Schools, craft workshops and home makers want to write, draw and mark on paper, card and flat workpieces from a computer file. A distributor of classroom and hobby kits needs a desktop XY drawing plotter to sell to them. The customer builds it with hexagon keys and spanners, stands it on a desk over the work and connects it by USB. Worn parts should be easy to replace from general suppliers.

The tool is sold separately: a pen holder with a small 5 V servo lift, or a diode laser whose seller provides the guarding. Its height is set by hand. It screws to an upright face, and its axis stands 20 mm ahead of that face.

The machine works indoors, dry, for a few hours a day. The maker is a small firm that builds desktop machine kits. It can pay for a few small, simple moulds or dies but no large ones, and two people do the assembly.

| Need | Target or limit |
|---|---|
| Drawing area | 380 × 300 mm |
| Tool mass | up to 0.4 kg |
| Tool fixing | four M3 screws, 16 mm wide × 20 mm high |
| Travel speed | 100 mm/s |
| Smallest commanded move | 0.02 mm or less |
| Return to a drawn point | within 0.2 mm |
| Clear height under the head | at least 70 mm |
| Size without cables | 650 × 550 × 200 mm high |
| Height over cables | 350 mm |
| Mass without adapter | 4 kg |
| Supply | 12 V, 60 W outside adapter, 5.5 × 2.1 mm plug |
| Volume | 2,000 a year |
| Works cost | 110 euros |

**Design reasoning**

### What the pen asks of the frame

A pen hardly pushes back, so weight and acceleration set the loads. I plan on 1 m/s², which reaches 100 mm/s in 5 mm. The head is estimated at 0.5 kg and the rest of the gantry at 1.4 kg. With the tool, X moves 0.9 kg and Y moves 2.3 kg. The hard target is returning within 0.2 mm, so small gives at the guides matter more than strength.

### Standing over the sheet

| Choice | Taken | Rejected, and why |
|---|---|---|
| What moves | gantry over fixed work | Moving table: 300 of table plus 300 of travel is 600 deep; the limit is 550 |
| Beam support | both ends | Cantilever: 0.04 of give at wheels 70 apart becomes 0.04 × 400/70 = 0.23 at the tip |
| Guide | wheels on slotted profile | Two 8 mm steel rods: 8.8 × 510³/(48 × 210,000 × 402) = 0.29 mm of sag |
| Drive | toothed belt | Screw of 8 mm lead: 750 rpm at full speed, against 150 |
| Y drive | a motor at each side | One side only: the same 0.04 becomes 0.04 × 480/70 = 0.27 at the far rail |

The X motor goes below and behind the beam. Above it, with its plug up, it would end 204 above the desk, over the 200 limit. Behind the beam, its 2.1 N at 38.5 mm also offsets part of the tool's 4 N at 43 mm.

### One profile as frame, track and belt tray

Standard 20-series V-slot aluminium does three jobs, and needs no die of our own. The Y rails are 20 × 40, 440 long and 480 apart. The beam is 20 × 40, 510 long. Both stand upright, so two M5 screws in each end stop them from turning. Under the 0.9 kg head the beam sags 8.8 × 510³/(48 × 69,000 × 47,000) = 0.01 mm.

The Y rails lie on 20 × 20 cross rails. The lower wheels hang 22 below the Y rails; cross rail and 8 mm foot give 28, which leaves 6 above the desk.

The beam's centre is 91 above the Y rails' centres. This leaves 10 between the Y pulleys and the X belt's pinch screws, and 80 under the X motor.

### Wheels that double as idlers

Each carriage has four acetal V wheels, 24 across, on two 625 bearings each. The lower axles run in eccentric spacers with 0.79 of throw, turned until the wheels just drag.

The wheels are stock parts, since tyres of our own could be replaced only through us. At 24 across, the throw takes up treads 4.5 to 5.9 wide, against the 5.2 drawn. At 5.9 the wheel still presses the belt (9.2 − 5.9)/2 = 1.65 into the slot, past the 1.5 of its V. A wheel up to 11 wide clears the eccentrics by 1.

The belts stand still in the rails' slots. Each leaves its slot between two wheels, runs round a 20-tooth pulley, and returns to the slot. The wheels replace separate idlers, which serves the cost aim. The price is a short wrap of about 95°, or five teeth.

### Force at the belt

A 20-tooth GT2 pulley moves 40 mm a turn. With 200 steps at sixteenths, that is 80 steps a millimetre and needs no reducer.

The bought NEMA 17 motors give 0.22 N m at 1.3 A. At 1 A, which a driver gives without a heat sink, each holds 0.169/0.00637 = 26.5 N, taken as 26 N. Running force is estimated at 18 N on X and 32 N for the Y pair. Acceleration takes 0.9 N and 2.3 N; with wheel drag I expect about 4 N and 7 N.

The Y motors are wired in series on one driver, which saves a second.

### Holding a belt without a tensioner

The belt is pulled to 15 N by hand. An M3 screw then presses a steel shoe on it: 250 N over 7.2 × 5.8 is 6 MPa. At a friction of 0.25 on both faces this holds 125 N, against 15 + 26 = 41 N. One end keeps a 30 mm tail for tightening again.

The X belt's pinch screws have hexagon heads, because the Y pulleys leave no way in from below for a key.

### Bolting acrylic without cracking it

Aluminium plates would be stiffer, but 8 mm acrylic cuts quickly and cheaply, and the loads are small. Half of the X acceleration force, 0.45 N, moves a gantry plate 0.45 × 51³/(3 × 3,000 × 2,200), under 0.01 mm.

Steel washers spread the screw loads on the 8 mm plates. M5 at 0.5 N m pulls 500 N, which is 10 MPa under a 10 mm washer over a 5.8 hole, and 13 MPa over the eccentrics' 7.2 holes. How much pull is lost to creep is to be tested. Liquid thread locker cracks acrylic, so the axles have nylon-insert nuts.

### How each piece is made

| Piece | Material | Process and what it asks |
|---|---|---|
| Y rails, beam | aluminium 6063-T6 | sawn profile, ends tapped, anodised |
| Cross rails | aluminium 6063-T6 | sawn profile, anodised |
| Corner, gantry, tool and motor plates | acrylic | laser-cut flat shapes; small holes drilled, and the tool's also tapped |
| Belt clip | acrylic | laser outline; holes and slit milled |
| Belt shoe | stainless steel 304 | stamped, both ends bent up |
| Spacer | acetal | moulded, 0.6° draft |
| Foot | rubber | pressed in a two-part mould |
| Board base, cover | acrylic | laser-cut, 3 mm |
| Controller board | FR4 | two layers, soldered |

Motors, pulleys, belts, V wheels, bearings, eccentrics, the stop switch, loom parts and fasteners are standard bought parts.

### Controller and looms

The controller sits on the rear cross rail under a clear cover. Its processor and drivers plug in, so they can be replaced. Laser sockets differ from fan and servo sockets, so a tool can't be plugged into the wrong supply.

The power switch is at the back, and the X motor passes over it. So a latching stop switch sits on the front cross rail, in the 12 V supply. The adapter plugs into its tail, and a 1.2 m lead runs on the desk round the right side to the controller's jack; like the adapter, the lead isn't drawn. The switch cuts motors and tool. At 100 mm/s the Y motion holds 2.3 × 0.1²/2 = 0.012 J, which the estimated 4.7 N of wheel drag uses up within 3 mm.

Three looms run in 9 mm conduit and arch over to the moving parts. The X conduit also carries the pen lift's three wires. Clamps or ties hold every conduit end.

### Building it square

1. Tyres leave the works with their bearings pressed in.
2. Pulleys are locked on the motors and passed through the 23 mm plate holes.
3. Axles stand on their heads while wheels, spacers and plates drop over them.
4. Each carriage rolls onto its rail; then its belt is clamped.
5. The Y rails are set on the cross rails, which already have their feet, and the corner plates are screwed to the Y rails' ends. The beam is screwed in while the Y rails can still slide, so it sets their spacing.
6. The gantry runs to each end in turn, and that end's corner screws are tightened. The diagonals should agree within 1 mm.
7. Controller, stop switch and looms go on last.

Eccentrics, belts and plug-in modules can all be serviced later with hand tools.

### Check against the brief

| Target | Verdict |
|---|---|
| 380 × 300 | 300 met: 306.3 between stops, for tools within the reach below. 380 not shown: 380.3, with clips flush with the rails' ends, leaves 0.3 for all tolerances |
| 0.4 kg tool | The beam sags 0.01 mm; the carriage's lean on its wheels is to be tested |
| Tool fixing | Met: four tapped M3, 16 × 20 |
| 100 mm/s | To be tested; estimated forces leave a margin of four |
| 0.02 mm move | Met: 0.0125 mm |
| Return within 0.2 mm | To be tested |
| 70 mm clear | Met: 80 |
| 650 × 550 × 200 | Met: 588 × 498 × 181 |
| 350 over cables | About 300 near mid-travel; to be tested at the ends |
| 4 kg | Met: 3.5 kg, estimated |
| 12 V, 60 W, 5.5 × 2.1 plug | Met with a pen: two drivers at up to 1.4 A each, both phases together, and a 5 W servo take about 40 W. A laser has about 25 W left; its draw must be asked of the seller |
| Hand-tool build | Met: hexagon keys and 5.5, 8 and 10 mm spanners, plus scissors to trim belts and ties |
| USB | Met: socket on the processor module |
| Worn parts from general suppliers | Met: bearings, belts, pulleys, motors and V wheels are all stock parts |
| A few hours a day, indoors | Not shown: belts and tyres need a wear test |
| 2,000 a year | Tooling met: small tools for foot, spacer and shoe; hours per kit for two people must still be worked out |
| 110 euros | Not costed, which must be done before release; acrylic plates, wheels as idlers and a shared Y driver serve it |

Weak spots, all still open:

- X has 0.3 mm of spare travel, so a misplaced clip uses it up. The beam and cross rails must grow by the summed tolerances, still to be worked out.
- A tool that hangs below the cross rails' tops must stay within 30 mm of the tool plate to have the full 300 mm; right at the front stop only 24 mm is free. The buyer must be asked for the tools' depth; deeper ones need longer Y rails.
- There are no limit switches. On overtravel a wheel meets a belt clip, the motor skips and its place is lost. Switches must be added, unless the buyer agrees to resetting by hand.
- The stop leaves the processor running on USB. The job must be cancelled at the computer before the button is released, or the gantry moves on from the wrong place; the instructions must say so. The board must also be made to sense the lost 12 V and cancel the job; the model has no such circuit.
- The guard is missed: nothing covers the places where wheels and belts run in. Before release, covers have to be worked out that clear rails, belts and clips, with their fixing to the carriages and the travel they take. Beam and rails must grow by that travel, within the 62 of width and 52 of depth that are left. The model has neither the covers nor the longer beam and rails.
- With five teeth in mesh and 15 N of tension, a stalled belt may jump; this needs a test, and more tension if it does.
- Squareness depends on the builder, as there are no dowels. They must be added if trial builds miss the 1 mm.
- Overtightened acrylic cracks. The kit needs torque-limiting tools, which it lacks.

design.py (build123d, millimetres) builds the pieces and their assembly, and ends with product, the parts list, where each made piece names the folder of its shop programs. Its other words: bodies: what moves as one, the first standing still; joins: how the copies of a body hold; joints: a tree, each at 0 in the pose drawn; stops: copies that meet at the end of a range; couples: gears, screws, belts and cables; cables: drawn only; order: each copy with the way it comes from, and how far; show: about six seconds of the product at work; carries: the load of its use; yearly: how many are made in a year; spec: the ratings, loads, sizes and flows of such a product; drives: what moves each axis; tools: tool points with their payload. Part 1 of 2:

FILE: design.py
"""A3 Pro desktop XY writing and drawing robot: a V-slot gantry on acrylic plates, three steppers on standing belts."""
import math
from collections import namedtuple

from build123d import *


# ---------------------------------------------------------------- sizes
# 20 series V-slot profile
GRID = 20
PROFILE_R = 1.5
V_MOUTH, SLOT_W, LIP = 9.2, 6.2, 1.8
CHAMBER_W, CHAMBER_DEPTH, SLOT_DEPTH = 11, 3.6, 6
CORE_D = 4.2
END_TAP_DEPTH, END_TAP_MOUTH = 15, 5.6
CORES = [(0, GRID / 2), (0, -GRID / 2)]
VOID = [(3.1, 6), (6.1, 3), (8.2, 3)]  # a quarter of the hollow between the two cores

# Frame
FOOT_D, FOOT_SOLE_D, FOOT_H = 25, 22, 8
FOOT_RECESS_D, FOOT_WEB = 12, 3
RAIL_L, RAIL_X, CROSS_L = 440, 240, 510
CROSS_Y, FOOT_X = (RAIL_L - GRID) / 2, (CROSS_L - FOOT_D) / 2
CROSS_Z = FOOT_H + GRID / 2
RAIL_Z = FOOT_H + 2 * GRID
PLATE_T = 8  # cast acrylic, bought to within 0.6 of its thickness: all screw lengths allow for that
M3_CLEAR, M5_CLOSE, M5_CLEAR = 3.4, 5.3, 5.8
# Corner plate, about the centre of the Y rail's end, x inboard
CORNER_OUTLINE = [(-15, -38), (34, -38), (34, -19), (12, 29), (-15, 29)]
CORNER_R, CORNER_NOTCH, CORNER_NOTCH_D = 4, (21, 9), 4
CORNER_CROSS_HOLES = [(0, CROSS_Z - RAIL_Z), (GRID, CROSS_Z - RAIL_Z)]

# Washers spread the screws' loads on the acrylic
Washer = namedtuple("Washer", "outside bore thick")
M5_WASHER, M3_WASHER = Washer(10, 5.3, 1), Washer(7, 3.2, 0.5)  # ISO 7089
CLIP_WASHER, BASE_WASHER = Washer(9, 5.3, 1), Washer(20, 5.3, 1.5)  # that of the controller's base reaches over both of the rail's lands

CARRIAGE_X, GANTRY_Y, BEAM_Z = -19, -16, 139

# Wheels on 625 bearings
WHEEL_D, WHEEL_W, TREAD_W, TREAD_R = 24, 10, 5.2, 2.5
BEARING_BORE, BEARING_D, BEARING_W = 5, 16, 5
SHIM_D, SHIM_T = 10, 1
SEAT_D, RIB_D, LEAD_IN = 15.92, SHIM_D + 0.3, 0.3  # the rib centres the shim for the axle
HUB_HALF = BEARING_W + SHIM_T / 2
SPACER_D, SPACER_BORE, SPACER_L, SPACER_DRAFT = 8.5, 5.4, 8.5, 0.6
# The lower axles run in eccentric spacers, drawn at the middle of their throw
ECCENTRIC_AF, ECCENTRIC_THROW, ECCENTRIC_BOSS, ECCENTRIC_HOLE = 10, 0.79, (7.12, 2.5), 7.2
PRELOAD = 0.04  # the eccentrics are turned until the wheels just drag, and each tyre's flanks then give about so much
AXLE_V = GRID + WHEEL_D / 2 - (V_MOUTH - TREAD_W) / 2 - PRELOAD  # from the rail's centre, with the wheel seated in the V
Y_WHEELBASE, X_WHEELBASE = 70, 66
PLATE_IN = HUB_HALF + SPACER_L + M5_WASHER.thick  # plate faces from the rail's centre
PLATE_OUT = PLATE_IN + PLATE_T
Y_AXLE_L, X_AXLE_L = 40, 60
BEAM_L = 2 * (RAIL_X + PLATE_IN)

# NEMA 17 stepper
MOTOR_W, MOTOR_HOLES, PILOT_D, PILOT_H = 42, 31, 22, 2
FRONT_CAP_L, STACK_L, REAR_CAP_L = 8, 12, 11
MOTOR_L = FRONT_CAP_L + STACK_L + REAR_CAP_L
CAP_CORNER, STACK_CORNER, LUG_L = 3.5, 6, 2  # the caps' corner lugs reach over the stack
SHAFT_D, SHAFT_L, FLAT_L, FLAT_DEPTH = 5, 24, 15, 0.5
Y_MOTOR_V, X_MOTOR_V = 41, 38  # motor axes from their rails' centres
MOTOR_TAP_DEPTH = 4.8
YOKE_AF, STATOR_BORE, POLE_W, POLE_TIP_T, AIR_GAP = 36, 26, 4, 1.5, 0.1
POLES, POLE_TEETH, ROTOR_TEETH, END_TURN = 8, 6, 50, 3.5
MOTOR_BEARING_Z = (-6, -27)
PH_SOCKET, PH_PLUG, PH_TOP = (16, 6.4), (13.8, 4.5), 25  # JST PH, six ways
PH_Z = -FRONT_CAP_L - STACK_L - PH_SOCKET[1] / 2
REAR_ROOM = PH_SOCKET[1] + 1
TIE_SCREW_SEAT, TIE_SCREW_HOLE = 2.5 - MOTOR_L, 3.2

# GT2 belt and 20-tooth pulley
BELT_PITCH, BELT_W, BELT_BACK, BELT_LAND, TOOTH_H, TOOTH_R = 2, 6, 0.38, 0.25, 0.75, 0.555
PULLEY_TEETH, PULLEY_D, HUB_L, TEETH_L, FLANGE_T = 20, 16, 7.5, 7, 1.5
PITCH_R = PULLEY_TEETH * BELT_PITCH / (2 * math.pi)
PULLEY_Z = PLATE_OUT - TEETH_L / 2 - HUB_L  # hub end from the motor's face
SET_SCREW_L = 5
SET_SCREW_WAYS = [Pos(Z=HUB_L / 2) * Rot(X=-90), Pos(Z=HUB_L / 2) * Rot(Y=90)]  # onto the shaft's flat, and square to it

# Belt clip, about its centre, x toward the rail's end: an M5 screw holds it, and an M3 screw presses a steel shoe on the belt
CLIP_L, CLIP_R, CLIP_SLIT = 20, 2, (9, 3)
CLIP_SCREW_X, CLIP_SLIT_X, PINCH_X = 5, -1, -6.5
SHOE_L, SHOE_W, SHOE_H, SHOE_T, SHOE_R = 11.2, 5.8, 4, 1, 1
BELT_PINCH, PINCH_SCREW_L = 0.3, 14
SHOE_DEPTH = SLOT_DEPTH - TOOTH_H - BELT_LAND - BELT_BACK + BELT_PINCH
# One end of a belt stands just out of its clip. The other keeps 30 to pull on, folded back and tucked into the slit, clear of wheels and pulleys
SHORT_TAIL, FOLD_H, FOLD_R, FOLD_LEAN, TUCK = 1, 8.5, 2.1, 0.6, 7
NUT_W, NUT_NECK = 10, 5.8  # slot nuts of the 20 series
SlotNut = namedtuple("SlotNut", "d length top bottom")
FRAME_NUT, CLIP_NUT, PINCH_NUT = SlotNut(5, 10, 0.4, 5), SlotNut(5, 8, 0.4, 5), SlotNut(3, 6, 0.4, 3.2)  # the flat M3 nut leaves room for shoe and belt

# Gantry plate, about the Y rail's centre under the motor, x to the rear
GANTRY_OUTLINE = [(-44, -40), (44, -40), (44, 38), (35, 48), (35, 74), (61, 92), (61, 112), (-38, 112), (-38, 86), (-35, 78), (-35, 48), (-44, 38)]
GANTRY_R, PILOT_CLEAR = 8, 23
GANTRY_TIE = (20, 94)
# Carriage plates, about the beam's centre
CARRIAGE_W, CARRIAGE_TOP, CARRIAGE_BOTTOM, CARRIAGE_R = 80, 38, -58, 4
CARRIAGE_TIE = (-21, 22)
SOCKET_TIE, TOOL_SOCKET = (21, 3), (10.4, 4, 18)  # the pen lift plugs in behind the motor plate
TOOL_REACH = 20  # the pen's axis ahead of the tool plate
TOOL_HOLES = (16, 20)  # tapped M3: the pen clip or laser holder screws on from the front

# Looms
CONDUIT_D, WIRE_D, CUFF_D, CUFF_L = 9, 1.3, 10.4, 14  # the conduit's corrugation is left off
SLEEVE_L, PLUG_GRIP, CONDUIT_BEND_R, LOOM_Y = 30, 0.03, 46, 249
TIE_W, TIE_T, TIE_HEAD = 2.5, 1, (3.5, 4.5, 4.5)
TIE_SPAN = CUFF_D + TIE_T
P_CLIP_REACH, P_CLIP_TAB, P_CLIP_W, P_CLIP_T = 11, 7, 10, 0.8
RAIL_CLAMP_X, POST_TIE_PITCH = (-52, 21), 14  # where the looms are held beside their plugs

# Controller on the rear rail
BASE_L, BASE_W, BASE_T, BASE_SCREWS = 142, 50, 3, 122
BASE_SLOT_L, BASE_SPARE_HOLES = 15, 32
BOARD_L, BOARD_T, BOARD_R, BOARD_HOLES, BOARD_HOLE_D = 104, 1.6, 3, (96, 42), 3.2
BOARD_LIFT, STANDOFF_L, STANDOFF_AF, COVER_T = 3, 20, 4.7, 3
BASE_Z = FOOT_H + GRID
BOARD_Z = BASE_Z + BASE_T + BOARD_LIFT
COVER_Z = BOARD_Z + BOARD_T + STANDOFF_L
PIN_PITCH, PIN_W, HEADER_H = 2.54, 0.64, 8.5
# Side-entry sockets. The lasers' are JST XH and the fan's and servo's JST PH, so that no tool's plug fits a port of another supply
Series = namedtuple("Series", "pitch margin height mouth body plug_h depth")
XH, PH = Series(2.5, 2.4, 6.1, 9.2, 7, 4.3, 5.5), Series(2, 1.9, 4.8, 6.25, 5.5, 3.4, 4.5)
MOTOR_PORTS, TWO_PIN_PORT, FAN_PORT, THREE_PIN_PORT, SERVO_PORT = (-36.5, -22.5, -8.5), 3, 12, 22.5, 34
DRIVERS, DRIVER_ROWS = [(-32, 4.5), (-8, 4.5)], 12.7
PROCESSOR, PROCESSOR_ROWS = (27.5, 3.7), 15.24
JACK, SWITCH, BUTTON_D = (40, -11.5), (23.5, -14), 8
JACK_LEGS, JACK_PEG = [(0, 0, 3, 90), (6, 0, 2.3, 90), (7, 4.5, 2.5, 0), (7, -4.5, 2.5, 0)], 9
VENT, VENT_PITCH, USB_NOTCH = (12, 3), 7, (5, 13)
SLEEVE_FROM_POST = Vector(-1, (BASE_W - BOARD_HOLES[1] + CUFF_D) / 2)  # the X conduit stands against the controller's rear edge

# Stop switch on the front rail
STOP_X, STOP_SCREWS = 150, 54
STOP_FLANGE, STOP_BOX, STOP_BUTTON = (66, GRID, 3), (40, GRID, 25), (14, 7)

BELOW = (Align.CENTER, Align.CENTER, Align.MAX)
ABOVE = (Align.CENTER, Align.CENTER, Align.MIN)
FLIP, SIDES = Rot(X=180), (-1, 1)


# ---------------------------------------------------------------- profiles
def v_slot(cells):
    """The section of a V-slot profile, one cell wide and one or two high."""
    half = [(V_MOUTH / 2, 0), (SLOT_W / 2, (SLOT_W - V_MOUTH) / 2), (SLOT_W / 2, -LIP), (CHAMBER_W / 2, -LIP), (CHAMBER_W / 2, -CHAMBER_DEPTH), (SLOT_W / 2, -SLOT_DEPTH)]
    cores = [(0, (k - (cells - 1) / 2) * GRID) for k in range(cells)]
    slots = [Location((0, cells * GRID / 2)), Location((0, -cells * GRID / 2), 180)]
    slots += [Location((side * GRID / 2, y), -90 * side) for _, y in cores for side in (-1, 1)]
    with BuildSketch() as section:
        RectangleRounded(GRID, cells * GRID, PROFILE_R)
        with Locations(*slots):
            Polygon(*half[::-1], *[(-x, y) for x, y in half], align=None, mode=Mode.SUBTRACT)
        with Locations(*cores):
            Circle(CORE_D / 2, mode=Mode.SUBTRACT)
        if cells == 2:
            right = [(x, -y) for x, y in VOID] + VOID[::-1]
            Polygon(*right, *[(-x, -y) for x, y in right], align=None, mode=Mode.SUBTRACT)
    return section.sketch


def tapped_profile(length):
    """A 20 x 40 profile along z, both cores tapped M5 at both ends."""
    with BuildPart() as profile:
        extrude(v_slot(2), amount=length / 2, both=True)
        with Locations(Pos(Z=length / 2), FLIP * Pos(Z=length / 2)), Locations(*CORES):
            CounterSinkHole(5 / 2, END_TAP_MOUTH / 2, END_TAP_DEPTH, counter_sink_angle=90)
    return profile.part


def make_y_rail():
    return tapped_profile(RAIL_L)


def make_x_beam():
    return tapped_profile(BEAM_L)


def make_cross_rail():
    with BuildPart() as rail:
        extrude(v_slot(1), amount=CROSS_L / 2, both=True)
    return rail.part


# ---------------------------------------------------------------- acrylic plates
def square(pitch, at=(0, 0)):
    """Four places on a square or oblong about a centre."""
    a, b = pitch if isinstance(pitch, tuple) else (pitch, pitch)
    return [(at[0] + i * a / 2, at[1] + j * b / 2) for j in (1, -1) for i in (-1, 1)]


def axle_holes(wheelbase):
    """Two holes for the upper axles, and two for the bosses of the lower axles' eccentrics."""
    with BuildSketch() as holes:
        with Locations(*square((wheelbase, 2 * AXLE_V))[:2]):
            Circle(M5_CLOSE / 2)
        with Locations(*square((wheelbase - 2 * ECCENTRIC_THROW, 2 * AXLE_V))[2:]):
            Circle(ECCENTRIC_HOLE / 2)
    return holes.sketch


def motor_holes(height, *ties):
    """The NEMA 17 face, and a pair of holes for each cable tie."""
    with BuildSketch() as holes:
        with Locations((0, height)):
            Circle(PILOT_CLEAR / 2)
        with Locations(*square(MOTOR_HOLES, (0, height)), *[(x + side * TIE_SPAN / 2, y) for x, y in ties for side in SIDES]):
            Circle(M3_CLEAR / 2)
    return holes.sketch


def make_corner_plate():
    with BuildPart() as plate:
        with BuildSketch() as outline:
            Polygon(*CORNER_OUTLINE, align=None)
            fillet(outline.vertices(), CORNER_R)
            with Locations(CORNER_NOTCH):
                Circle(CORNER_NOTCH_D / 2, mode=Mode.SUBTRACT)
        extrude(amount=PLATE_T)
        with Locations(*CORES, *CORNER_CROSS_HOLES):
            Hole(M5_CLEAR / 2)
    return plate.part


def make_gantry_plate():
    with BuildPart() as plate:
        with BuildSketch() as outline:
            Polygon(*GANTRY_OUTLINE, align=None)
            fillet(outline.vertices(), GANTRY_R)
        extrude(amount=PLATE_T)
        extrude(axle_holes(Y_WHEELBASE), amount=PLATE_T, mode=Mode.SUBTRACT)
        extrude(motor_holes(Y_MOTOR_V, GANTRY_TIE), amount=PLATE_T, mode=Mode.SUBTRACT)
        with Locations(*[(0, BEAM_Z - RAIL_Z + y) for _, y in CORES]):
            Hole(M5_CLEAR / 2)
    return plate.part


def carriage_outline():
    with BuildSketch() as outline:
        with Locations((0, (CARRIAGE_TOP + CARRIAGE_BOTTOM) / 2)):
            RectangleRounded(CARRIAGE_W, CARRIAGE_TOP - CARRIAGE_BOTTOM, CARRIAGE_R)
    return outline.sketch


def make_tool_plate():
    """A hexagon key reaches the X motor's screws through the four plain holes"""
    with BuildPart() as plate:
        extrude(carriage_outline(), amount=PLATE_T)
        extrude(axle_holes(X_WHEELBASE), amount=PLATE_T, mode=Mode.SUBTRACT)
        with Locations(*square(TOOL_HOLES)):
            Hole(3 / 2)
        with Locations(*square(MOTOR_HOLES, (0, -X_MOTOR_V))):
            Hole(M3_CLEAR / 2)
    return plate.part


def make_motor_plate():
    with BuildPart() as plate:
        extrude(carriage_outline(), amount=PLATE_T)
        extrude(axle_holes(X_WHEELBASE), amount=PLATE_T, mode=Mode.SUBTRACT)
        extrude(motor_holes(-X_MOTOR_V, CARRIAGE_TIE, SOCKET_TIE), amount=PLATE_T, mode=Mode.SUBTRACT)
    return plate.part


def make_belt_clip():
    """Lies on the slot at a rail's end; the belt's tail comes up through the slit."""
    with BuildPart() as clip:
        with BuildSketch():
            RectangleRounded(CLIP_L, GRID, CLIP_R)
            with Locations((CLIP_SLIT_X, 0)):
                SlotOverall(*CLIP_SLIT, rotation=90, mode=Mode.SUBTRACT)
        extrude(amount=PLATE_T)
        with Locations((CLIP_SCREW_X, 0)):
            Hole(M5_CLOSE / 2)
        with Locations((PINCH_X, 0)):
            Hole(M3_CLEAR / 2)
    return clip.part


def make_belt_shoe():
    """Lies on the belt's back under the pinch screw. Its ends stand up round the nut, which keeps it there, and the tail is pulled round the outer one."""
    with BuildPart() as shoe:
        with BuildSketch(Plane.XZ) as section:
            Rectangle(SHOE_L, SHOE_H, align=(Align.CENTER, Align.MIN))
            with Locations((0, SHOE_T)):
                Rectangle(SHOE_L - 2 * SHOE_T, SHOE_H, align=(Align.CENTER, Align.MIN), mode=Mode.SUBTRACT)
            fillet(section.vertices().group_by(Axis.Y)[1], SHOE_R)
            fillet(section.vertices().group_by(Axis.Y)[0], SHOE_R + SHOE_T)
        extrude(amount=SHOE_W / 2, both=True)
    return shoe.part


def make_board_base():
    with BuildPart() as base:
        with BuildSketch():
            RectangleRounded(BASE_L, BASE_W, BOARD_R)
            with GridLocations(BASE_SCREWS, 0, 2, 1):
                SlotOverall(BASE_SLOT_L, M5_CLEAR, rotation=90, mode=Mode.SUBTRACT)
        extrude(amount=BASE_T)
        with Locations(*square((BASE_SCREWS, BASE_SPARE_HOLES))):
            Hole(M5_CLEAR / 2)
        with Locations(*square(BOARD_HOLES)):
            Hole(BOARD_HOLE_D / 2)
    return base.part


def make_board_cover():
    """Three vents over each driver, one of them over its current trimmer; the power button stands through it, and a notch clears the USB plug."""
    with BuildPart() as cover:
        with BuildSketch():
            RectangleRounded(BOARD_L, BASE_W, BOARD_R)
            with Locations((BOARD_L / 2, PROCESSOR[1])):
                RectangleRounded(2 * USB_NOTCH[0], USB_NOTCH[1], COVER_T / 2, mode=Mode.SUBTRACT)
            with Locations(*DRIVERS), GridLocations(VENT_PITCH, 0, 3, 1):
                SlotOverall(*VENT, rotation=90, mode=Mode.SUBTRACT)
        extrude(amount=COVER_T)
        with Locations(*square(BOARD_HOLES)):
            Hole(BOARD_HOLE_D / 2)
        with Locations(SWITCH):
            Hole(BUTTON_D / 2 + 1)
    return cover.part


# ---------------------------------------------------------------- wheels, spacers, feet
def ring(outside, bore, length):
    with BuildPart() as part:
        with BuildSketch():
            Circle(outside / 2)
            Circle(bore / 2, mode=Mode.SUBTRACT)
        extrude(amount=length)
    return part.part


def make_wheel_tyre():
    """45 degree flanks for the V-slot, blended into the tread; a 625 bearing is pressed against each side of the middle rib."""
    flank = (WHEEL_W - TREAD_W) / 2
    half = [(WHEEL_D / 2, TREAD_W / 2), (WHEEL_D / 2 - flank, WHEEL_W / 2), (SEAT_D / 2 + LEAD_IN, WHEEL_W / 2), (SEAT_D / 2, WHEEL_W / 2 - LEAD_IN), (SEAT_D / 2, SHIM_T / 2), (RIB_D / 2, SHIM_T / 2)]
    with BuildPart() as tyre:
        with BuildSketch(Plane.XZ) as section:
            Polygon(*half, *[(r, -z) for r, z in half[::-1]], align=None)
            fillet(section.vertices().group_by(Axis.X)[-1], TREAD_R)
        revolve(axis=Axis.Z)
    return tyre.part


def make_spacer():
    """Its wider end, on z = 0, lies on the plate's washer; the other touches only the bearing's inner ring."""
    taper = SPACER_L * math.tan(math.radians(SPACER_DRAFT))
    with BuildPart() as spacer:
        with BuildSketch(Plane.XZ):
            Polygon((SPACER_BORE / 2, 0), (SPACER_D / 2, 0), (SPACER_D / 2 - taper, SPACER_L), (SPACER_BORE / 2 - taper, SPACER_L), align=None)
        revolve(axis=Axis.Z)
    return spacer.part


def make_eccentric_spacer():
    """About its bore. The hexagon stands on the plate at z = 0, and the boss turns in the plate's hole."""
    with BuildPart() as eccentric:
        extrude(Pos(X=ECCENTRIC_THROW) * hexagon(ECCENTRIC_AF), amount=SPACER_L)
        with Locations((ECCENTRIC_THROW, 0, 0)):
            Cylinder(ECCENTRIC_BOSS[0] / 2, ECCENTRIC_BOSS[1], align=BELOW)
        chamfer(eccentric.edges().sort_by(Axis.Z)[0], LEAD_IN / 2)
        Hole(BEARING_BORE / 2 + 0.02)
    return eccentric.part


def make_foot():
    with BuildPart() as foot:
        with BuildSketch(Plane.XZ) as section:
            Polygon((FOOT_RECESS_D / 2, 0), (FOOT_SOLE_D / 2, 0), (FOOT_D / 2, FOOT_H), (M5_CLOSE / 2, FOOT_H), (M5_CLOSE / 2, FOOT_H - FOOT_WEB), (FOOT_RECESS_D / 2 - 0.25, FOOT_H - FOOT_WEB), align=None)
            fillet(section.vertices().group_by(Axis.Y)[0].sort_by(Axis.X)[-1], 1)
        revolve(axis=Axis.Z)
    return foot.part


def make_inner_ring():
    return ring(8.5, BEARING_BORE, BEARING_W)


def make_outer_ring():
    """With its balls and two shields."""
    with BuildPart() as outer:
        Cylinder(BEARING_D / 2, BEARING_W, align=ABOVE)
        Hole(9.1 / 2)
        with Locations((0, 0, 0), (0, 0, BEARING_W)):
            Cylinder(13.6 / 2, 0.6, mode=Mode.SUBTRACT)
    return outer.part


def make_bearing_shim():
    return ring(SHIM_D, BEARING_BORE + 0.1, SHIM_T)


# ---------------------------------------------------------------- stepper: shaft along +z from the face, socket toward +y
def motor_square(corner):
    with BuildSketch() as outline:
        Rectangle(MOTOR_W, MOTOR_W)
        chamfer(outline.vertices(), corner)
        fillet(outline.vertices(), 2)
    return outline.sketch


def corner_lugs():
    with BuildSketch() as lugs:
        add(motor_square(CAP_CORNER))
        diagonal = (MOTOR_W - STACK_CORNER) * math.sqrt(2)
        Rectangle(diagonal, diagonal, rotation=45, mode=Mode.SUBTRACT)
    return lugs.sketch


def octagon(across, inside=0):
    with BuildSketch() as outline:
        RegularPolygon(across / 2, POLES, major_radius=False, rotation=180 / POLES)
        if inside:
            RegularPolygon(inside / 2, POLES, major_radius=False, rotation=180 / POLES, mode=Mode.SUBTRACT)
    return outline.sketch


def make_motor_front_cap():
    with BuildPart() as cap:
        extrude(motor_square(CAP_CORNER), amount=-FRONT_CAP_L)
        extrude(Pos(Z=-FRONT_CAP_L) * corner_lugs(), amount=-LUG_L)
        extrude(Pos(Z=-FRONT_CAP_L) * octagon(YOKE_AF), amount=END_TURN + 1, mode=Mode.SUBTRACT)
        Cylinder(PILOT_D / 2, PILOT_H, align=ABOVE)
        Cylinder(BEARING_D / 2 + 1.5, -MOTOR_BEARING_Z[0], align=BELOW)
        Hole(9 / 2)
        with Locations((0, 0, MOTOR_BEARING_Z[0])):
            Cylinder(BEARING_D / 2, BEARING_W, align=ABOVE, mode=Mode.SUBTRACT)
        with Locations(*square(MOTOR_HOLES)):
            Hole(3 / 2)
    return cap.part


def make_motor_stator():
    """The laminated stack: eight poles of six teeth."""
    tooth = 360 / ROTOR_TEETH
    gaps = [360 * p / POLES + (k - (POLE_TEETH - 2) / 2) * tooth for p in range(POLES) for k in range(POLE_TEETH - 1)]
    with BuildPart() as stator:
        with BuildSketch(Plane.XY.offset(-FRONT_CAP_L)):
            add(motor_square(STACK_CORNER))
            add(octagon(YOKE_AF), mode=Mode.SUBTRACT)
            Circle(STATOR_BORE / 2 + POLE_TIP_T)
            with PolarLocations(YOKE_AF / 4, POLES):
                Rectangle(YOKE_AF / 2 + 1, POLE_W)
            Circle(STATOR_BORE / 2, mode=Mode.SUBTRACT)
            with PolarLocations(STATOR_BORE / 2, POLES, start_angle=180 / POLES):
                Rectangle(3 * POLE_TIP_T, 1.3, mode=Mode.SUBTRACT)
            with Locations(*[Rot(Z=a) * Pos(STATOR_BORE / 2, 0) for a in gaps]):
                Rectangle(1.2, 0.8, mode=Mode.SUBTRACT)
            with Locations(*square(MOTOR_HOLES)):
                Circle(TIE_SCREW_HOLE / 2, mode=Mode.SUBTRACT)
        extrude(amount=-STACK_L)
    return stator.part


def make_motor_winding():
    """A coil on each pole, and the ring of wire that links them."""
    middle, inner = -FRONT_CAP_L - STACK_L / 2, STATOR_BORE / 2 + POLE_TIP_T + 0.3
    with BuildPart() as winding:
        with BuildSketch(*[Plane.YZ.rotated((0, 0, 360 * k / POLES)).offset(inner) for k in range(POLES)]):
            with Locations((0, middle)):
                RectangleRounded(POLE_W + 2 * END_TURN, STACK_L + 2 * END_TURN, END_TURN)
                Rectangle(POLE_W, STACK_L, mode=Mode.SUBTRACT)
        extrude(amount=2.6)
        with BuildSketch(Plane.XY.offset(middle - STACK_L / 2 - END_TURN + 0.4)):
            Circle(inner + 1.6)
            Circle(inner + 0.8, mode=Mode.SUBTRACT)
        extrude(amount=-0.8)
    return winding.part


def make_motor_insulator():
    with BuildPart() as collar:
        extrude(octagon(YOKE_AF, YOKE_AF - 1), amount=END_TURN + 0.5)
    return collar.part


def make_motor_rear_cap():
    top = -FRONT_CAP_L - STACK_L
    with BuildPart() as cap:
        extrude(Pos(Z=top) * motor_square(CAP_CORNER), amount=-REAR_CAP_L)
        extrude(Pos(Z=top) * corner_lugs(), amount=LUG_L)
        extrude(Pos(Z=top) * octagon(YOKE_AF), amount=-REAR_ROOM, mode=Mode.SUBTRACT)
        with Locations((0, MOTOR_W / 2, top)):
            Box(PH_SOCKET[0], 10, REAR_ROOM, align=BELOW, mode=Mode.SUBTRACT)
        with Locations((0, 0, MOTOR_BEARING_Z[1] - 1)):
            Cylinder(BEARING_D / 2 + 1.5, BEARING_W + 1, align=ABOVE)
            Cylinder(BEARING_D / 2, BEARING_W + 1, align=ABOVE, mode=Mode.SUBTRACT)
        Hole(9 / 2, 2 * MOTOR_L)
        with Locations(Plane.XY.offset(-MOTOR_L).rotated((180, 0, 0))), Locations(*square(MOTOR_HOLES)):
            CounterBoreHole(TIE_SCREW_HOLE / 2, 3, MOTOR_L + TIE_SCREW_SEAT)
    return cap.part


def make_motor_rotor():
    """Shaft with its flat, and two toothed cups half a tooth apart on the magnet."""
    radius, cup = STATOR_BORE / 2 - AIR_GAP, STACK_L / 2 - 0.5
    with BuildPart() as rotor:
        with Locations((0, 0, SHAFT_L)):
            Cylinder(SHAFT_D / 2, SHAFT_L - MOTOR_BEARING_Z[1], align=BELOW)
        chamfer(rotor.edges().sort_by(Axis.Z)[-1], 0.3)
        with Locations((0, SHAFT_D - FLAT_DEPTH, SHAFT_L)):
            Box(SHAFT_D, SHAFT_D, FLAT_L, align=BELOW, mode=Mode.SUBTRACT)
        with Locations((0, 0, -FRONT_CAP_L)):
            Cylinder(radius - 1, STACK_L, align=BELOW)
        for z, turn in ((-FRONT_CAP_L - cup, 0), (-FRONT_CAP_L - STACK_L, 180 / ROTOR_TEETH)):
            with BuildSketch(Plane.XY.offset(z)):
                Circle(radius)
                with PolarLocations(radius - 0.1, ROTOR_TEETH, start_angle=turn):
                    Circle(0.45, mode=Mode.SUBTRACT)
            extrude(amount=cup)
    return rotor.part


def make_motor_bearing():
    return ring(BEARING_D, BEARING_BORE + 0.06, BEARING_W)


def make_motor_wave_washer():
    return ring(BEARING_D - 0.4, 12, 1)


def make_motor_tie_screw():
    """A pan head with a cross recess."""
    with BuildPart() as screw:
        Cylinder(5.6 / 2, 2.4, align=ABOVE)
        fillet(screw.edges().sort_by(Axis.Z)[-1], 1)
        Cylinder(3 / 2, -TIE_SCREW_SEAT - MOTOR_TAP_DEPTH, align=BELOW)
        with Locations(Pos(Z=2.4), Pos(Z=2.4) * Rot(Z=90)):
            Box(3, 0.7, 1.4, align=BELOW, mode=Mode.SUBTRACT)
    return screw.part


def make_motor_socket():
    with BuildPart() as socket:
        with BuildSketch(Plane.XZ.offset(-PH_TOP)):
            with Locations((0, PH_Z)):
                Rectangle(*PH_SOCKET)
        extrude(amount=PH_TOP - YOKE_AF / 2)
        with BuildSketch(Plane.XZ.offset(-PH_TOP)):
            with Locations((0, PH_Z)):
                Rectangle(*PH_PLUG)
            with Locations((0, PH_Z + PH_PLUG[1] / 2)):
                Rectangle(9, 2)  # keyway
        extrude(amount=5, mode=Mode.SUBTRACT)
    return socket.part


def make_motor_terminal_board():
    with BuildPart() as board:
        with Locations((0, PH_TOP, PH_Z - PH_SOCKET[1] / 2)):
            Box(PH_SOCKET[0], 11, REAR_ROOM - PH_SOCKET[1], align=(Align.CENTER, Align.MAX, Align.MAX))
    return board.part


def make_motor_plug():
    """JST PHR-6, in the motor's coordinates."""
    with BuildPart() as plug:
        with BuildSketch(Plane.XZ.offset(-PH_TOP)):
            with Locations((0, PH_Z)):
                Rectangle(PH_PLUG[0] + PLUG_GRIP, PH_PLUG[1] + PLUG_GRIP)
            with Locations((0, PH_Z + PH_PLUG[1] / 2)):
                Rectangle(8.6, 1.2)  # key
        extrude(amount=5)
        with BuildSketch(Plane.XZ.offset(-PH_TOP)):
            with Locations((0, PH_Z)):
                Rectangle(PH_PLUG[0] + 2, PH_PLUG[1])
        extrude(amount=-2)
    return plug.part


# ---------------------------------------------------------------- pulley and belts
def make_pulley():
    """GT2, 20 teeth, bore 5, with two M3 set screws in the hub."""
    with BuildPart() as pulley:
        with BuildSketch(Plane.XY.offset(HUB_L)):
            Circle(PITCH_R - BELT_LAND)
            with PolarLocations(PITCH_R - BELT_LAND - TOOTH_H + TOOTH_R, PULLEY_TEETH):
                Circle(TOOTH_R + 0.06, mode=Mode.SUBTRACT)
        extrude(amount=TEETH_L)
        Cylinder(PULLEY_D / 2, HUB_L, align=ABOVE)
        with Locations((0, 0, HUB_L + TEETH_L)):
            Cylinder(PULLEY_D / 2, FLANGE_T, align=ABOVE)
        Hole(SHAFT_D / 2 + 0.01)
        ends = pulley.faces().filter_by(Plane.XY).sort_by(Axis.Z)
        chamfer(ends[0].edges() + ends[-1].edges(), LEAD_IN)
        with Locations(*SET_SCREW_WAYS):
            Cylinder(3 / 2, PULLEY_D, align=ABOVE, mode=Mode.SUBTRACT)
    return pulley.part


def belt_line(start, turns, end, offset):
    """A belt's pitch line from start to end round turns (u, v, radius; negative where the teeth are inside), or a line beside it toward the back."""
    stops = [(*start, 0), *turns, (*end, 0)]
    headings = [math.atan2(v1 - v0, u1 - u0) - math.asin((r1 - r0) / math.hypot(u1 - u0, v1 - v0)) for (u0, v0, r0), (u1, v1, r1) in zip(stops, stops[1:])]

    def beside(stop, heading):
        u, v, r = stop
        return u + (r - offset) * math.sin(heading), v - (r - offset) * math.cos(heading)

    with BuildLine() as line:
        for k, heading in enumerate(headings):
            if k:
                sweep = (heading - headings[k - 1]) % math.copysign(math.tau, stops[k][2])
                ThreePointArc(*[beside(stops[k], heading - sweep * rest) for rest in (1, 0.5, 0)])
            Line(beside(stops[k], heading), beside(stops[k + 1], heading))
    return Wire(line.edges())


def toothed_band(start, turns, end):
    """The side view of a GT2 belt, with a tooth at the middle of its length."""
    pitch_line, back, land = (belt_line(start, turns, end, offset) for offset in (0, BELT_BACK, -BELT_LAND))
    length = pitch_line.length
    first = length / 2 % BELT_PITCH
    spots = [s / length for k in range(int(length / BELT_PITCH)) if 1 < (s := first + k * BELT_PITCH) < length - 1]
    with BuildSketch() as band:
        with BuildLine():
            add([back, land])
            Line(back @ 0, land @ 0)
            Line(back @ 1, land @ 1)
        make_face()
        with Locations(*[pitch_line @ s + (pitch_line % s).cross(Vector(0, 0, 1)) * (BELT_LAND + TOOTH_H - TOOTH_R) for s in spots]):
            Circle(TOOTH_R)
    return band.sketch


# Each belt is one open length, pinched at both ends. Its loop round the pulley travels with the truck, so the belt is drawn
# as its fixed part (the run in the slot) and its moving part (the loop), and the run goes on beneath the loop
def belt_run(length):
    """About the rail's centre: from the folded tail down one clip's slit, under its shoe, along the slot beneath the wheels, and up through the other clip."""
    floor, level, top = GRID - SLOT_DEPTH + TOOTH_H + BELT_LAND, AXLE_V - WHEEL_D / 2 - BELT_BACK, GRID + PLATE_T
    pinch, sole, bend = (length - CLIP_L) / 2 + PINCH_X, SHOE_L / 2 - SHOE_R - SHOE_T, SHOE_R + SHOE_T + BELT_BACK
    tail, layer = pinch + sole + bend, 2 * BELT_BACK + 0.05
    half = [(pinch + sole, floor + bend, bend), (pinch - sole, floor + bend, bend), (pinch - sole - 8, level - PITCH_R, -PITCH_R)]
    neck = top + FOLD_H / 3
    fold = [(layer - tail + 2 * FOLD_R, neck, -2 * FOLD_R), (layer / 2 - tail + FOLD_LEAN, top + FOLD_H, FOLD_R), (-tail - 2 * FOLD_R, neck, -2 * FOLD_R)]
    with BuildPart() as run:
        extrude(toothed_band((layer - tail, top - TUCK), fold + [(-u, v, r) for u, v, r in half] + half[::-1], (tail, top + SHORT_TAIL)), amount=BELT_W / 2, both=True)
    return run.part


def belt_loop(wheelbase, motor_v):
    """About the truck: from under one wheel, round the pulley, and down under the next."""
    radius, reach = WHEEL_D / 2 + BELT_BACK, wheelbase / 2 + 1
    turns = [(-wheelbase / 2, AXLE_V, radius), (0, motor_v, -PITCH_R), (wheelbase / 2, AXLE_V, radius)]
    with BuildPart() as loop:
        extrude(toothed_band((-reach, AXLE_V - radius), turns, (reach, AXLE_V - radius)), amount=BELT_W / 2, both=True)
        with Locations((0, AXLE_V - WHEEL_D / 2 + 0.05)):
            Box(2 * wheelbase, GRID, GRID, align=(Align.CENTER, Align.MAX, Align.CENTER), mode=Mode.SUBTRACT)
    return loop.part


def make_y_belt():
    return belt_run(RAIL_L)


def make_x_belt():
    return belt_run(BEAM_L)


def make_y_belt_loop():
    return belt_loop(Y_WHEELBASE, Y_MOTOR_V)


def make_x_belt_loop():
    return belt_loop(X_WHEELBASE, X_MOTOR_V)


# ---------------------------------------------------------------- fasteners
def hexagon(across):
    with BuildSketch() as outline:
        RegularPolygon(across / 2, 6, major_radius=False)
    return outline.sketch


def cap_screw(d, length):
    """ISO 4762."""
    head, key = {3: (5.5, 2.5), 5: (8.5, 4)}[d]
    with BuildPart() as screw:
        Cylinder(head / 2, d, align=ABOVE)
        Cylinder(d / 2, length, align=BELOW)
        ends = screw.edges().filter_by(GeomType.CIRCLE).sort_by(Axis.Z)
        chamfer([ends[0], ends[-1]], d / 10)
        extrude(Pos(Z=d) * hexagon(key), amount=-0.55 * d, mode=Mode.SUBTRACT)
    return screw.part


def button_screw(d, length):
    """ISO 7380."""
    radius, height, key = 0.95 * d, 0.55 * d, {3: 2, 5: 3}[d]
    with BuildPart() as screw:
        with BuildSketch(Plane.XZ):
            with BuildLine():
                Polyline((0.4 * d, height), (0, height), (0, -length), (d / 2, -length), (d / 2, 0), (radius, 0), (radius, 0.15 * height))
                RadiusArc((radius, 0.15 * height), (0.4 * d, height), -d)
            make_face()
        revolve(axis=Axis.Z)
        extrude(Pos(Z=height) * hexagon(key), amount=-0.35 * d, mode=Mode.SUBTRACT)
    return screw.part


def make_belt_pinch_bolt():
    """ISO 4017 M3. The X belt's hang 10 above the Y pulleys, and a 5.5 spanner turns them from the side."""
    with BuildPart() as bolt:
        Cylinder(3 / 2, PINCH_SCREW_L, align=BELOW)
        chamfer(bolt.edges().sort_by(Axis.Z)[0], 0.35)
        extrude(hexagon(5.5), amount=2)
    return bolt.part


def make_set_screw():
    """ISO 4026 M3x5."""
    with BuildPart() as screw:
        Cylinder(3 / 2, SET_SCREW_L, align=BELOW)
        chamfer(screw.edges().sort_by(Axis.Z)[0], 0.35)
        extrude(hexagon(1.5), amount=-2, mode=Mode.SUBTRACT)
    return screw.part


def make_axle_nut():
    """ISO 7040 M5."""
    with BuildPart() as nut:
        extrude(hexagon(8), amount=4.7)
        with Locations((0, 0, 4.7)):
            Cone(7.5 / 2, 6.4 / 2, 1.5, align=ABOVE)
        Hole(5 / 2)
    return nut.part


def slot_nut(size):
    """A T-nut for the 6 mm slot, which runs along x; z = 0 is the profile's face."""
    shoulder = min(CHAMBER_DEPTH + 0.2, size.bottom - 0.3)
    half = [(NUT_NECK / 2, -size.top), (NUT_NECK / 2, -LIP), (NUT_W / 2, -LIP), (NUT_W / 2, -shoulder), (NUT_W / 2 - size.bottom + shoulder, -size.bottom)]
    with BuildPart() as nut:
        with BuildSketch(Plane.YZ):
            Polygon(*half[::-1], *[(-y, z) for y, z in half], align=None)
        extrude(amount=size.length / 2, both=True)
        Hole(size.d / 2)
    return nut.part


def make_standoff():
    with BuildPart() as standoff:
        extrude(hexagon(STANDOFF_AF), amount=STANDOFF_L)
        Hole(3 / 2)
    return standoff.part


def make_board_spacer():
    return ring(6, BOARD_HOLE_D, BOARD_LIFT)


# ---------------------------------------------------------------- loom fittings
def cuff(length):
    """The wrap on a conduit's end."""
    with BuildPart() as wrap:
        Cylinder(CUFF_D / 2, length)
        Hole(CONDUIT_D / 2)
    return wrap.part


def make_conduit_cuff():
    return cuff(CUFF_L)


def make_conduit_sleeve():
    return cuff(SLEEVE_L)


def make_post_tie():
    """Pulled tight round the sleeve at the origin and the controller's rear left standoff."""
    with BuildSketch() as inside:
        Circle(CUFF_D / 2)
        add(Pos(-SLEEVE_FROM_POST) * hexagon(STANDOFF_AF))
        make_hull()
    with BuildPart() as tie:
        with BuildSketch():
            offset(inside.face(), TIE_T)
            add(inside.sketch, mode=Mode.SUBTRACT)
        extrude(amount=TIE_W / 2, both=True)
        with Locations((-CUFF_D / 2, 0, 0)):
            Box(*TIE_HEAD, align=(Align.MAX, Align.CENTER, Align.CENTER))
    return tie.part


def make_cable_tie():
    """Round the cuff at the origin, through the plate that lies toward -y, and across its far face."""
    reach = CUFF_D / 2 + PLATE_T
    with BuildPart() as tie:
        with BuildSketch():
            for grow, mode in ((TIE_T, Mode.ADD), (0, Mode.SUBTRACT)):
                Circle(CUFF_D / 2 + grow, mode=mode)
                Rectangle(CUFF_D + 2 * grow, reach + grow, align=(Align.CENTER, Align.MAX), mode=mode)
        extrude(amount=TIE_W / 2, both=True)
        with Locations((CUFF_D / 2, 0, 0)):
            Box(*TIE_HEAD, align=(Align.MIN, Align.CENTER, Align.CENTER))
    return tie.part


def make_socket_tie():
    """Round the tool socket at the origin, through the plate that lies toward -y, and across its far face."""
    width, depth = TOOL_SOCKET[0], TOOL_SOCKET[1] + PLATE_T
    with BuildPart() as tie:
        with BuildSketch():
            with Locations((0, -PLATE_T / 2)):
                RectangleRounded(width + 2 * TIE_T, depth + 2 * TIE_T, TIE_T)
                Rectangle(width, depth, mode=Mode.SUBTRACT)
        extrude(amount=TIE_W / 2, both=True)
        with Locations((0, TOOL_SOCKET[1] / 2, 0)):
            Box(*TIE_HEAD, align=(Align.CENTER, Align.MIN, Align.CENTER))
    return tie.part


def make_tool_socket():
    """The shrouded three-pin end of a servo extension lead, 2.54 pitch, mouth up."""
    with BuildPart() as socket:
        Box(*TOOL_SOCKET)
        with Locations((0, 0, TOOL_SOCKET[2] / 2)):
            Box(3 * PIN_PITCH + 0.6, PIN_PITCH + 0.3, 10, align=BELOW, mode=Mode.SUBTRACT)
        with Locations((0, 0, TOOL_SOCKET[2] / 2 - 10)), GridLocations(PIN_PITCH, 0, 3, 1):
            Box(PIN_W, PIN_W, 6, align=ABOVE)
    return socket.part


def make_conduit_clamp():
    """A steel P-clip: its doubled tab lies on z = 0 under the screw, and its loop stands along y."""
    loop = (P_CLIP_REACH, CUFF_D / 2 + P_CLIP_T)
    with BuildPart() as clamp:
        with BuildSketch(Plane.XZ):
            with Locations((-P_CLIP_TAB, 0)):
                Rectangle(P_CLIP_REACH + P_CLIP_TAB, 2 * P_CLIP_T, align=Align.MIN)
            with Locations(loop):
                Circle(CUFF_D / 2 + P_CLIP_T)
                Circle(CUFF_D / 2, mode=Mode.SUBTRACT)
        extrude(amount=P_CLIP_W / 2, both=True)
        with Locations((0, 0, 2 * P_CLIP_T)):
            Hole(M5_CLOSE / 2)
    return clamp.part


# ---------------------------------------------------------------- controller
def make_controller_board():
    with BuildPart() as board:
        with BuildSketch():
            RectangleRounded(BOARD_L, BASE_W, BOARD_R)
            for x, y, length, turn in JACK_LEGS:
                with Locations((JACK[0] + x, JACK[1] + y)):
                    SlotOverall(length, 1, rotation=turn, mode=Mode.SUBTRACT)
            with Locations((JACK[0] + JACK_PEG, JACK[1])):
                Circle(1.6 / 2, mode=Mode.SUBTRACT)
        extrude(amount=BOARD_T)
        with Locations(*square(BOARD_HOLES)):
            Hole(BOARD_HOLE_D / 2)
    return board.part


def plug_section(series, ways, key, grip=0):
    """A JST housing seen from the mouth, with its two keys."""
    with BuildSketch(Plane.XZ.offset(-series.mouth)) as section:
        with Locations((0, series.height / 2)):
            Rectangle(ways * series.pitch + 0.8 + grip, series.plug_h + grip)
            with GridLocations((ways - 1) * series.pitch, 0, 2, 1):
                Rectangle(key, series.height / 2, align=(Align.CENTER, Align.MIN))
    return section.sketch


def jst_socket(series, ways):
    """A side-entry header, about its row of pins, mouth toward +y."""
    width, behind = ways * series.pitch + series.margin, series.mouth - series.body
    with BuildPart() as socket:
        with Locations((0, series.mouth, 0)):
            Box(width, series.body, series.height, align=(Align.CENTER, Align.MAX, Align.MIN))
        with GridLocations(width - 1, 0, 2, 1):
            Box(1, 2 * behind, series.height / 2, align=ABOVE)
        with Locations((0, -0.3, 0)), GridLocations(series.pitch, 0, ways, 1):
            Box(0.6, behind + 0.3, series.height / 2, align=(Align.CENTER, Align.MIN, Align.MIN))
        extrude(plug_section(series, ways, 1.2), amount=series.depth, mode=Mode.SUBTRACT)
    return socket.part


def jst_plug(series, ways):
    """A crimp housing, in its socket's coordinates."""
    with BuildPart() as plug:
        extrude(plug_section(series, ways, 0.8, PLUG_GRIP), amount=series.depth)
        with Locations((0, series.mouth, series.height / 2)):
            Box(ways * series.pitch + series.margin, 2, series.plug_h, align=(Align.CENTER, Align.MIN, Align.CENTER))
    return plug.part


def header(pins):
    """A 2.54 mm socket strip along x."""
    with BuildPart() as strip:
        Box(pins * PIN_PITCH, PIN_PITCH, HEADER_H, align=ABOVE)
        with Locations((0, 0, HEADER_H)), GridLocations(PIN_PITCH, 0, pins, 1):
            Box(PIN_W - PLUG_GRIP, PIN_W - PLUG_GRIP, 6, align=BELOW, mode=Mode.SUBTRACT)
    return strip.part


def module(size, pins, rows, parts):
    """A plug-in board on two pin strips; z = 0 is the top of its sockets. parts: x, y, length, width, height."""
    with BuildPart() as unit:
        with GridLocations(0, rows, 1, 2):
            Box(pins * PIN_PITCH, PIN_PITCH, PIN_PITCH, align=ABOVE)
        with Locations((0, 0, -5.5)), GridLocations(PIN_PITCH, rows, pins, 2):
            Box(PIN_W, PIN_W, 10.5, align=ABOVE)
        with Locations((0, 0, PIN_PITCH)):
            Box(*size, BOARD_T, align=ABOVE)
        for x, y, *box in parts:
            with Locations((x, y, PIN_PITCH + BOARD_T)):
                Box(*box, align=ABOVE)
    return unit.part


def make_driver_module():
    """A4988 carrier: chip, current trimmer, capacitor, two sense resistors."""
    return module((8 * PIN_PITCH, 15.2), 8, DRIVER_ROWS, [(0, -1, 5, 5, 0.9), (-VENT_PITCH, -1.5, 3, 3.2, 1.5), (7.5, 1, 1.6, 3.2, 1.2), (-2, 3.3, 2, 1.2, 0.6), (2, 3.3, 2, 1.2, 0.6)])


def make_processor_module():
    """Nano: processor, USB bridge, micro USB socket, reset button, crystal."""
    return module((43.2, 17.8), 15, PROCESSOR_ROWS, [(-2, 0, 7, 7, 1.2), (8, 0, 4, 10, 1.6), (20, 0, 5.6, 7.5, 2.6), (-17, 3, 3, 4, 1.8), (-11, 3, 2.5, 3.2, 0.9)])


def make_power_jack():
    """5.5 x 2.1 barrel jack, about its rear pin, mouth toward +x."""
    with BuildPart() as jack:
        with Locations((-1, 0, 0)):
            Box(13, 9, 11, align=(Align.MIN, Align.CENTER, Align.MIN))
        with BuildSketch(Plane.YZ.offset(12)):
            with Locations((0, 6.5)):
                Circle(6.3 / 2)
                Circle(1, mode=Mode.SUBTRACT)
        extrude(amount=-9, mode=Mode.SUBTRACT)
    return jack.part


def make_stop_switch():
    """A latching push switch in a flanged box; z = 0 lies on the rail's face."""
    with BuildPart() as switch:
        Box(*STOP_FLANGE, align=ABOVE)
        with GridLocations(STOP_SCREWS, 0, 2, 1):
            Hole(M5_CLOSE / 2)
        Box(*STOP_BOX, align=ABOVE)
        with Locations((0, 0, STOP_BOX[2])):
            Cylinder(STOP_BUTTON[0] / 2, STOP_BUTTON[1], align=ABOVE)
    return switch.part


def make_power_switch():
    """A latching push switch with its round cap."""
    with BuildPart() as switch:
        Box(9.8, 9.2, 9, align=ABOVE)
        Box(3, 3, 15, align=ABOVE)
        with Locations((0, 0, 14)):
            Cylinder(BUTTON_D / 2, 12, align=ABOVE)
        fillet(switch.edges().sort_by(Axis.Z)[-1], 1)
    return switch.part


# ---------------------------------------------------------------- places
def frame(origin, x, z):
    return Plane(origin, x, z).location


def seats(wheels):
    """Where six wheels' axles leave the motors' plates, then where the last two leave the tool plate; z toward the wheel."""
    return [wheel * Pos(Z=PLATE_IN) * FLIP for wheel in wheels] + [wheel * Pos(Z=-PLATE_IN) for wheel in wheels[-2:]]


def port_place(series, x):
    """A socket's row of pins, with its mouth at the board's rear edge."""
    return BOARD_TOP * Pos(x, BASE_W / 2 - series.mouth)


# The three trucks (left Y, right Y, X): x along the rail, y toward the motor's axis, z toward the motor's plate
TRUCKS = [frame((side * RAIL_X, GANTRY_Y, RAIL_Z), (0, side, 0), (side, 0, 0)) for side in SIDES] + [frame((CARRIAGE_X, GANTRY_Y, BEAM_Z), (1, 0, 0), (0, 1, 0))]
WHEELS = [truck * Pos(*axle) for truck, base in zip(TRUCKS, (Y_WHEELBASE, Y_WHEELBASE, X_WHEELBASE)) for axle in square((base, 2 * AXLE_V))]
UPPER_SEATS = seats(WHEELS[0:2] + WHEELS[4:6] + WHEELS[10:12])
LOWER_SEATS = seats(WHEELS[2:4] + WHEELS[6:8] + WHEELS[8:10])
NUT_FACES = [wheel * Pos(Z=PLATE_OUT) for wheel in WHEELS]
HEAD_FACES = [wheel * Pos(Z=-PLATE_OUT) * FLIP for wheel in WHEELS[8:]]
BEARINGS = [wheel * Pos(Z=z) for wheel in WHEELS for z in (-HUB_HALF, SHIM_T / 2)]
MOTORS = [truck * Pos(0, Y_MOTOR_V, PLATE_OUT) * Rot(Y=180) for truck in TRUCKS[:2]] + [TRUCKS[2] * Pos(0, X_MOTOR_V, PLATE_OUT) * FLIP]
MOTOR_FACES = [motor * Pos(*hole, PLATE_T) for motor in MOTORS for hole in square(MOTOR_HOLES)]
PULLEYS = [motor * Pos(Z=PULLEY_Z) for motor in MOTORS]
SET_SCREWS = [pulley * way * Pos(Z=SHAFT_D / 2 - flat + SET_SCREW_L) for pulley in PULLEYS for way, flat in zip(SET_SCREW_WAYS, (FLAT_DEPTH, 0))]
# The rails that carry a belt: x along them, y out of the belt's slot
BELT_RAILS = [frame((side * RAIL_X, 0, RAIL_Z), (0, -1, 0), (-1, 0, 0)) for side in SIDES] + [frame((0, GANTRY_Y, BEAM_Z), (1, 0, 0), (0, 1, 0))]
CLIPS = [rail * frame((end * (length - CLIP_L) / 2, GRID, 0), (end, 0, 0), (0, 1, 0)) for rail, length in zip(BELT_RAILS, (RAIL_L, RAIL_L, BEAM_L)) for end in SIDES]
PINCHES = [clip * Pos(PINCH_X, 0, PINCH_SCREW_L + SHOE_T - SHOE_DEPTH) for clip in CLIPS]  # the heads stay 2 clear of the clips, so that the shoes take all of the load
CORNERS = [(side, end) for end in SIDES for side in SIDES]
RAIL_ENDS = [frame((side * RAIL_X, end * (RAIL_L / 2 + PLATE_T), RAIL_Z + z), (side, 0, 0), (0, end, 0)) for side, end in CORNERS for _, z in CORES]
CROSS_FACES = [frame((side * (RAIL_X - x), end * RAIL_L / 2, CROSS_Z), (1, 0, 0), (0, end, 0)) for side, end in CORNERS for x, _ in CORNER_CROSS_HOLES]
FOOT_FACES = [Pos(side * FOOT_X, end * CROSS_Y, FOOT_H) * FLIP for side, end in CORNERS]
BASE_FACES = [Pos(side * BASE_SCREWS / 2, CROSS_Y, BASE_Z) for side in SIDES]
CLAMP_FACES = [frame((x, RAIL_L / 2, CROSS_Z), (1, 0, 0), (0, 1, 0)) for x in RAIL_CLAMP_X]
STOP = frame((STOP_X, -RAIL_L / 2, CROSS_Z), (1, 0, 0), (0, -1, 0))
STOP_FACES = [STOP * Pos(X=side * STOP_SCREWS / 2) for side in SIDES]
BEAM_ENDS = [frame((side * (RAIL_X + PLATE_OUT), GANTRY_Y, BEAM_Z + z), (0, 1, 0), (side, 0, 0)) for side in SIDES for _, z in CORES]
CONTROLLER = Pos(0, CROSS_Y, 0)
BOARD_TOP = CONTROLLER * Pos(Z=BOARD_Z + BOARD_T)
POSTS = [CONTROLLER * Pos(*hole) for hole in square(BOARD_HOLES)]
PORTS = [port_place(XH, x) for x in MOTOR_PORTS]  # X, left Y, right Y
# Conduit ends: the moving ones in the order of the trucks, then the fixed ones
TIES = [Pos(side * (RAIL_X + PLATE_OUT + CUFF_D / 2), GANTRY_Y + GANTRY_TIE[0], RAIL_Z + GANTRY_TIE[1]) * frame((0, 0, 0), (0, 1, 0), (0, 0, -side)) for side in SIDES]
TIES += [Pos(CARRIAGE_X + CARRIAGE_TIE[0], GANTRY_Y + PLATE_OUT + CUFF_D / 2, BEAM_Z + CARRIAGE_TIE[1])]
CLAMPED_ENDS = (4, 6)  # the upper rear end screws
CLAMPS = [RAIL_ENDS[k] * Pos(Z=M5_WASHER.thick) for k in CLAMPED_ENDS] + [face * Rot(Z=90) for face in CLAMP_FACES]
CUFFS = [Pos(tie.position) for tie in TIES] + [clamp * Pos(P_CLIP_REACH, 0, CUFF_D / 2 + P_CLIP_T) * Rot(X=90) for clamp in CLAMPS]
SLEEVE = POSTS[0] * Pos(SLEEVE_FROM_POST) * Pos(Z=(BASE_Z + COVER_Z + COVER_T) / 2)
POST_TIES = [POSTS[0] * Pos(SLEEVE_FROM_POST) * Pos(Z=COVER_Z + (side * POST_TIE_PITCH - STANDOFF_L) / 2) for side in SIDES]
SOCKET = Pos(CARRIAGE_X + SOCKET_TIE[0], GANTRY_Y + PLATE_OUT + TOOL_SOCKET[1] / 2, BEAM_Z + SOCKET_TIE[1])


def copies(part, places):
    return [place * part for place in places]


if __name__ == "__main__":
    along_x, along_y = Plane.YZ.location, Plane.XZ.location
    m5x14, washer, on_washer = cap_screw(5, 14), ring(*M5_WASHER), Pos(Z=M5_WASHER.thick)

    assembly = Compound(children=[
        *copies(make_cross_rail(), [Pos(0, end * CROSS_Y, CROSS_Z) * along_x for end in SIDES]),  # Cross rail
        *copies(make_y_rail(), [Pos(side * RAIL_X, 0, RAIL_Z) * along_y for side in SIDES]),  # Y rail
        *copies(make_corner_plate(), [frame((side * RAIL_X, end * (RAIL_L + PLATE_T) / 2 - side * PLATE_T / 2, RAIL_Z), (-side, 0, 0), (0, side, 0)) for side, end in CORNERS]),  # Corner plate
        *copies(washer, RAIL_ENDS + BEAM_ENDS),  # End washer
        *copies(cap_screw(5, 20), [end * on_washer * Pos(Z=2 * P_CLIP_T * (k in CLAMPED_ENDS)) for k, end in enumerate(RAIL_ENDS + BEAM_ENDS)]),  # End screw
        *copies(washer, [face * Pos(Z=PLATE_T) for face in CROSS_FACES]),  # Corner washer
        *copies(m5x14, [face * Pos(Z=PLATE_T) * on_washer for face in CROSS_FACES]),  # Corner screw
        *copies(slot_nut(FRAME_NUT), CROSS_FACES + FOOT_FACES + BASE_FACES + CLAMP_FACES + STOP_FACES),  # Slot nut
        *copies(make_foot(), [face * Pos(Z=FOOT_H) * FLIP for face in FOOT_FACES]),  # Foot
        *copies(button_screw(5, 8), [face * Pos(Z=FOOT_WEB) for face in FOOT_FACES]),  # Foot screw
        Pos(0, GANTRY_Y, BEAM_Z) * along_x * make_x_beam(),  # X beam-1
        *copies(make_gantry_plate(), [Pos(x, GANTRY_Y, RAIL_Z) * along_x for x in (-RAIL_X - PLATE_OUT, RAIL_X + PLATE_IN)]),  # Gantry plate
        Pos(CARRIAGE_X, GANTRY_Y - PLATE_IN, BEAM_Z) * along_y * make_tool_plate(),  # Tool plate-1
        Pos(CARRIAGE_X, GANTRY_Y + PLATE_OUT, BEAM_Z) * along_y * make_motor_plate(),  # Motor plate-1
        *copies(make_wheel_tyre(), WHEELS),  # Wheel tyre
        *copies(make_outer_ring(), BEARINGS),  # Bearing outer ring
        *copies(make_inner_ring(), BEARINGS),  # Bearing inner ring
        *copies(make_bearing_shim(), [wheel * Pos(Z=-SHIM_T / 2) for wheel in WHEELS]),  # Bearing shim
        *copies(washer, UPPER_SEATS),  # Spacer washer
        *copies(make_spacer(), [seat * on_washer for seat in UPPER_SEATS]),  # Spacer
        *copies(make_eccentric_spacer(), [seat * Rot(Z=180 * k) for k, seat in enumerate(LOWER_SEATS)]),  # Eccentric spacer
        *copies(make_bearing_shim(), [seat * Pos(Z=SPACER_L) for seat in LOWER_SEATS]),  # Eccentric shim
        *copies(cap_screw(5, Y_AXLE_L), [wheel * Pos(Z=-HUB_HALF) * FLIP for wheel in WHEELS[:8]]),  # Y axle
        *copies(cap_screw(5, X_AXLE_L), [face * on_washer for face in HEAD_FACES]),  # X axle
        *copies(washer, NUT_FACES + HEAD_FACES),  # Axle washer
        *copies(make_axle_nut(), [face * on_washer for face in NUT_FACES]),  # Axle nut
        *copies(make_motor_front_cap(), MOTORS),  # Motor front cap
        *copies(make_motor_stator(), MOTORS),  # Motor stator
        *copies(make_motor_winding(), MOTORS),  # Motor winding
        *copies(make_motor_insulator(), [motor * place for motor in MOTORS for place in (Pos(Z=-FRONT_CAP_L), Pos(Z=-FRONT_CAP_L - STACK_L) * FLIP)]),  # Motor insulator
        *copies(make_motor_rear_cap(), MOTORS),  # Motor rear cap
        *copies(make_motor_rotor(), MOTORS),  # Motor rotor
        *copies(make_motor_bearing(), [motor * Pos(Z=z) for motor in MOTORS for z in MOTOR_BEARING_Z]),  # Motor bearing
        *copies(make_motor_wave_washer(), [motor * Pos(Z=MOTOR_BEARING_Z[1] - 1) for motor in MOTORS]),  # Motor wave washer
        *copies(make_motor_tie_screw(), [motor * Pos(*hole, TIE_SCREW_SEAT) * FLIP for motor in MOTORS for hole in square(MOTOR_HOLES)]),  # Motor tie screw
        *copies(make_motor_socket(), MOTORS),  # Motor socket
        *copies(make_motor_terminal_board(), MOTORS),  # Motor terminal board
        *copies(make_motor_plug(), MOTORS),  # Motor plug
        *copies(ring(*M3_WASHER), MOTOR_FACES),  # Motor washer
        *copies(cap_screw(3, 12), [face * Pos(Z=M3_WASHER.thick) for face in MOTOR_FACES]),  # Motor screw
        *copies(make_pulley(), PULLEYS),  # Pulley
        *copies(make_set_screw(), SET_SCREWS),  # Set screw
        *copies(make_y_belt(), BELT_RAILS[:2]),  # Y belt
        BELT_RAILS[2] * make_x_belt(),  # X belt-1
        *copies(make_y_belt_loop(), TRUCKS[:2]),  # Y belt loop
        TRUCKS[2] * make_x_belt_loop(),  # X belt loop-1
        *copies(make_belt_clip(), CLIPS),  # Belt clip
        *copies(slot_nut(CLIP_NUT), [clip * Pos(X=CLIP_SCREW_X) for clip in CLIPS]),  # Clip nut
        *copies(ring(*CLIP_WASHER), [clip * Pos(CLIP_SCREW_X, 0, PLATE_T) for clip in CLIPS]),  # Clip washer
        *copies(m5x14, [clip * Pos(CLIP_SCREW_X, 0, PLATE_T + CLIP_WASHER.thick) for clip in CLIPS]),  # Clip screw
        *copies(make_belt_shoe(), [clip * Pos(PINCH_X, 0, -SHOE_DEPTH) for clip in CLIPS]),  # Belt shoe
        *copies(slot_nut(PINCH_NUT), [clip * Pos(X=PINCH_X) for clip in CLIPS]),  # Pinch nut
        *copies(cap_screw(3, PINCH_SCREW_L), PINCHES[:4]),  # Belt pinch screw
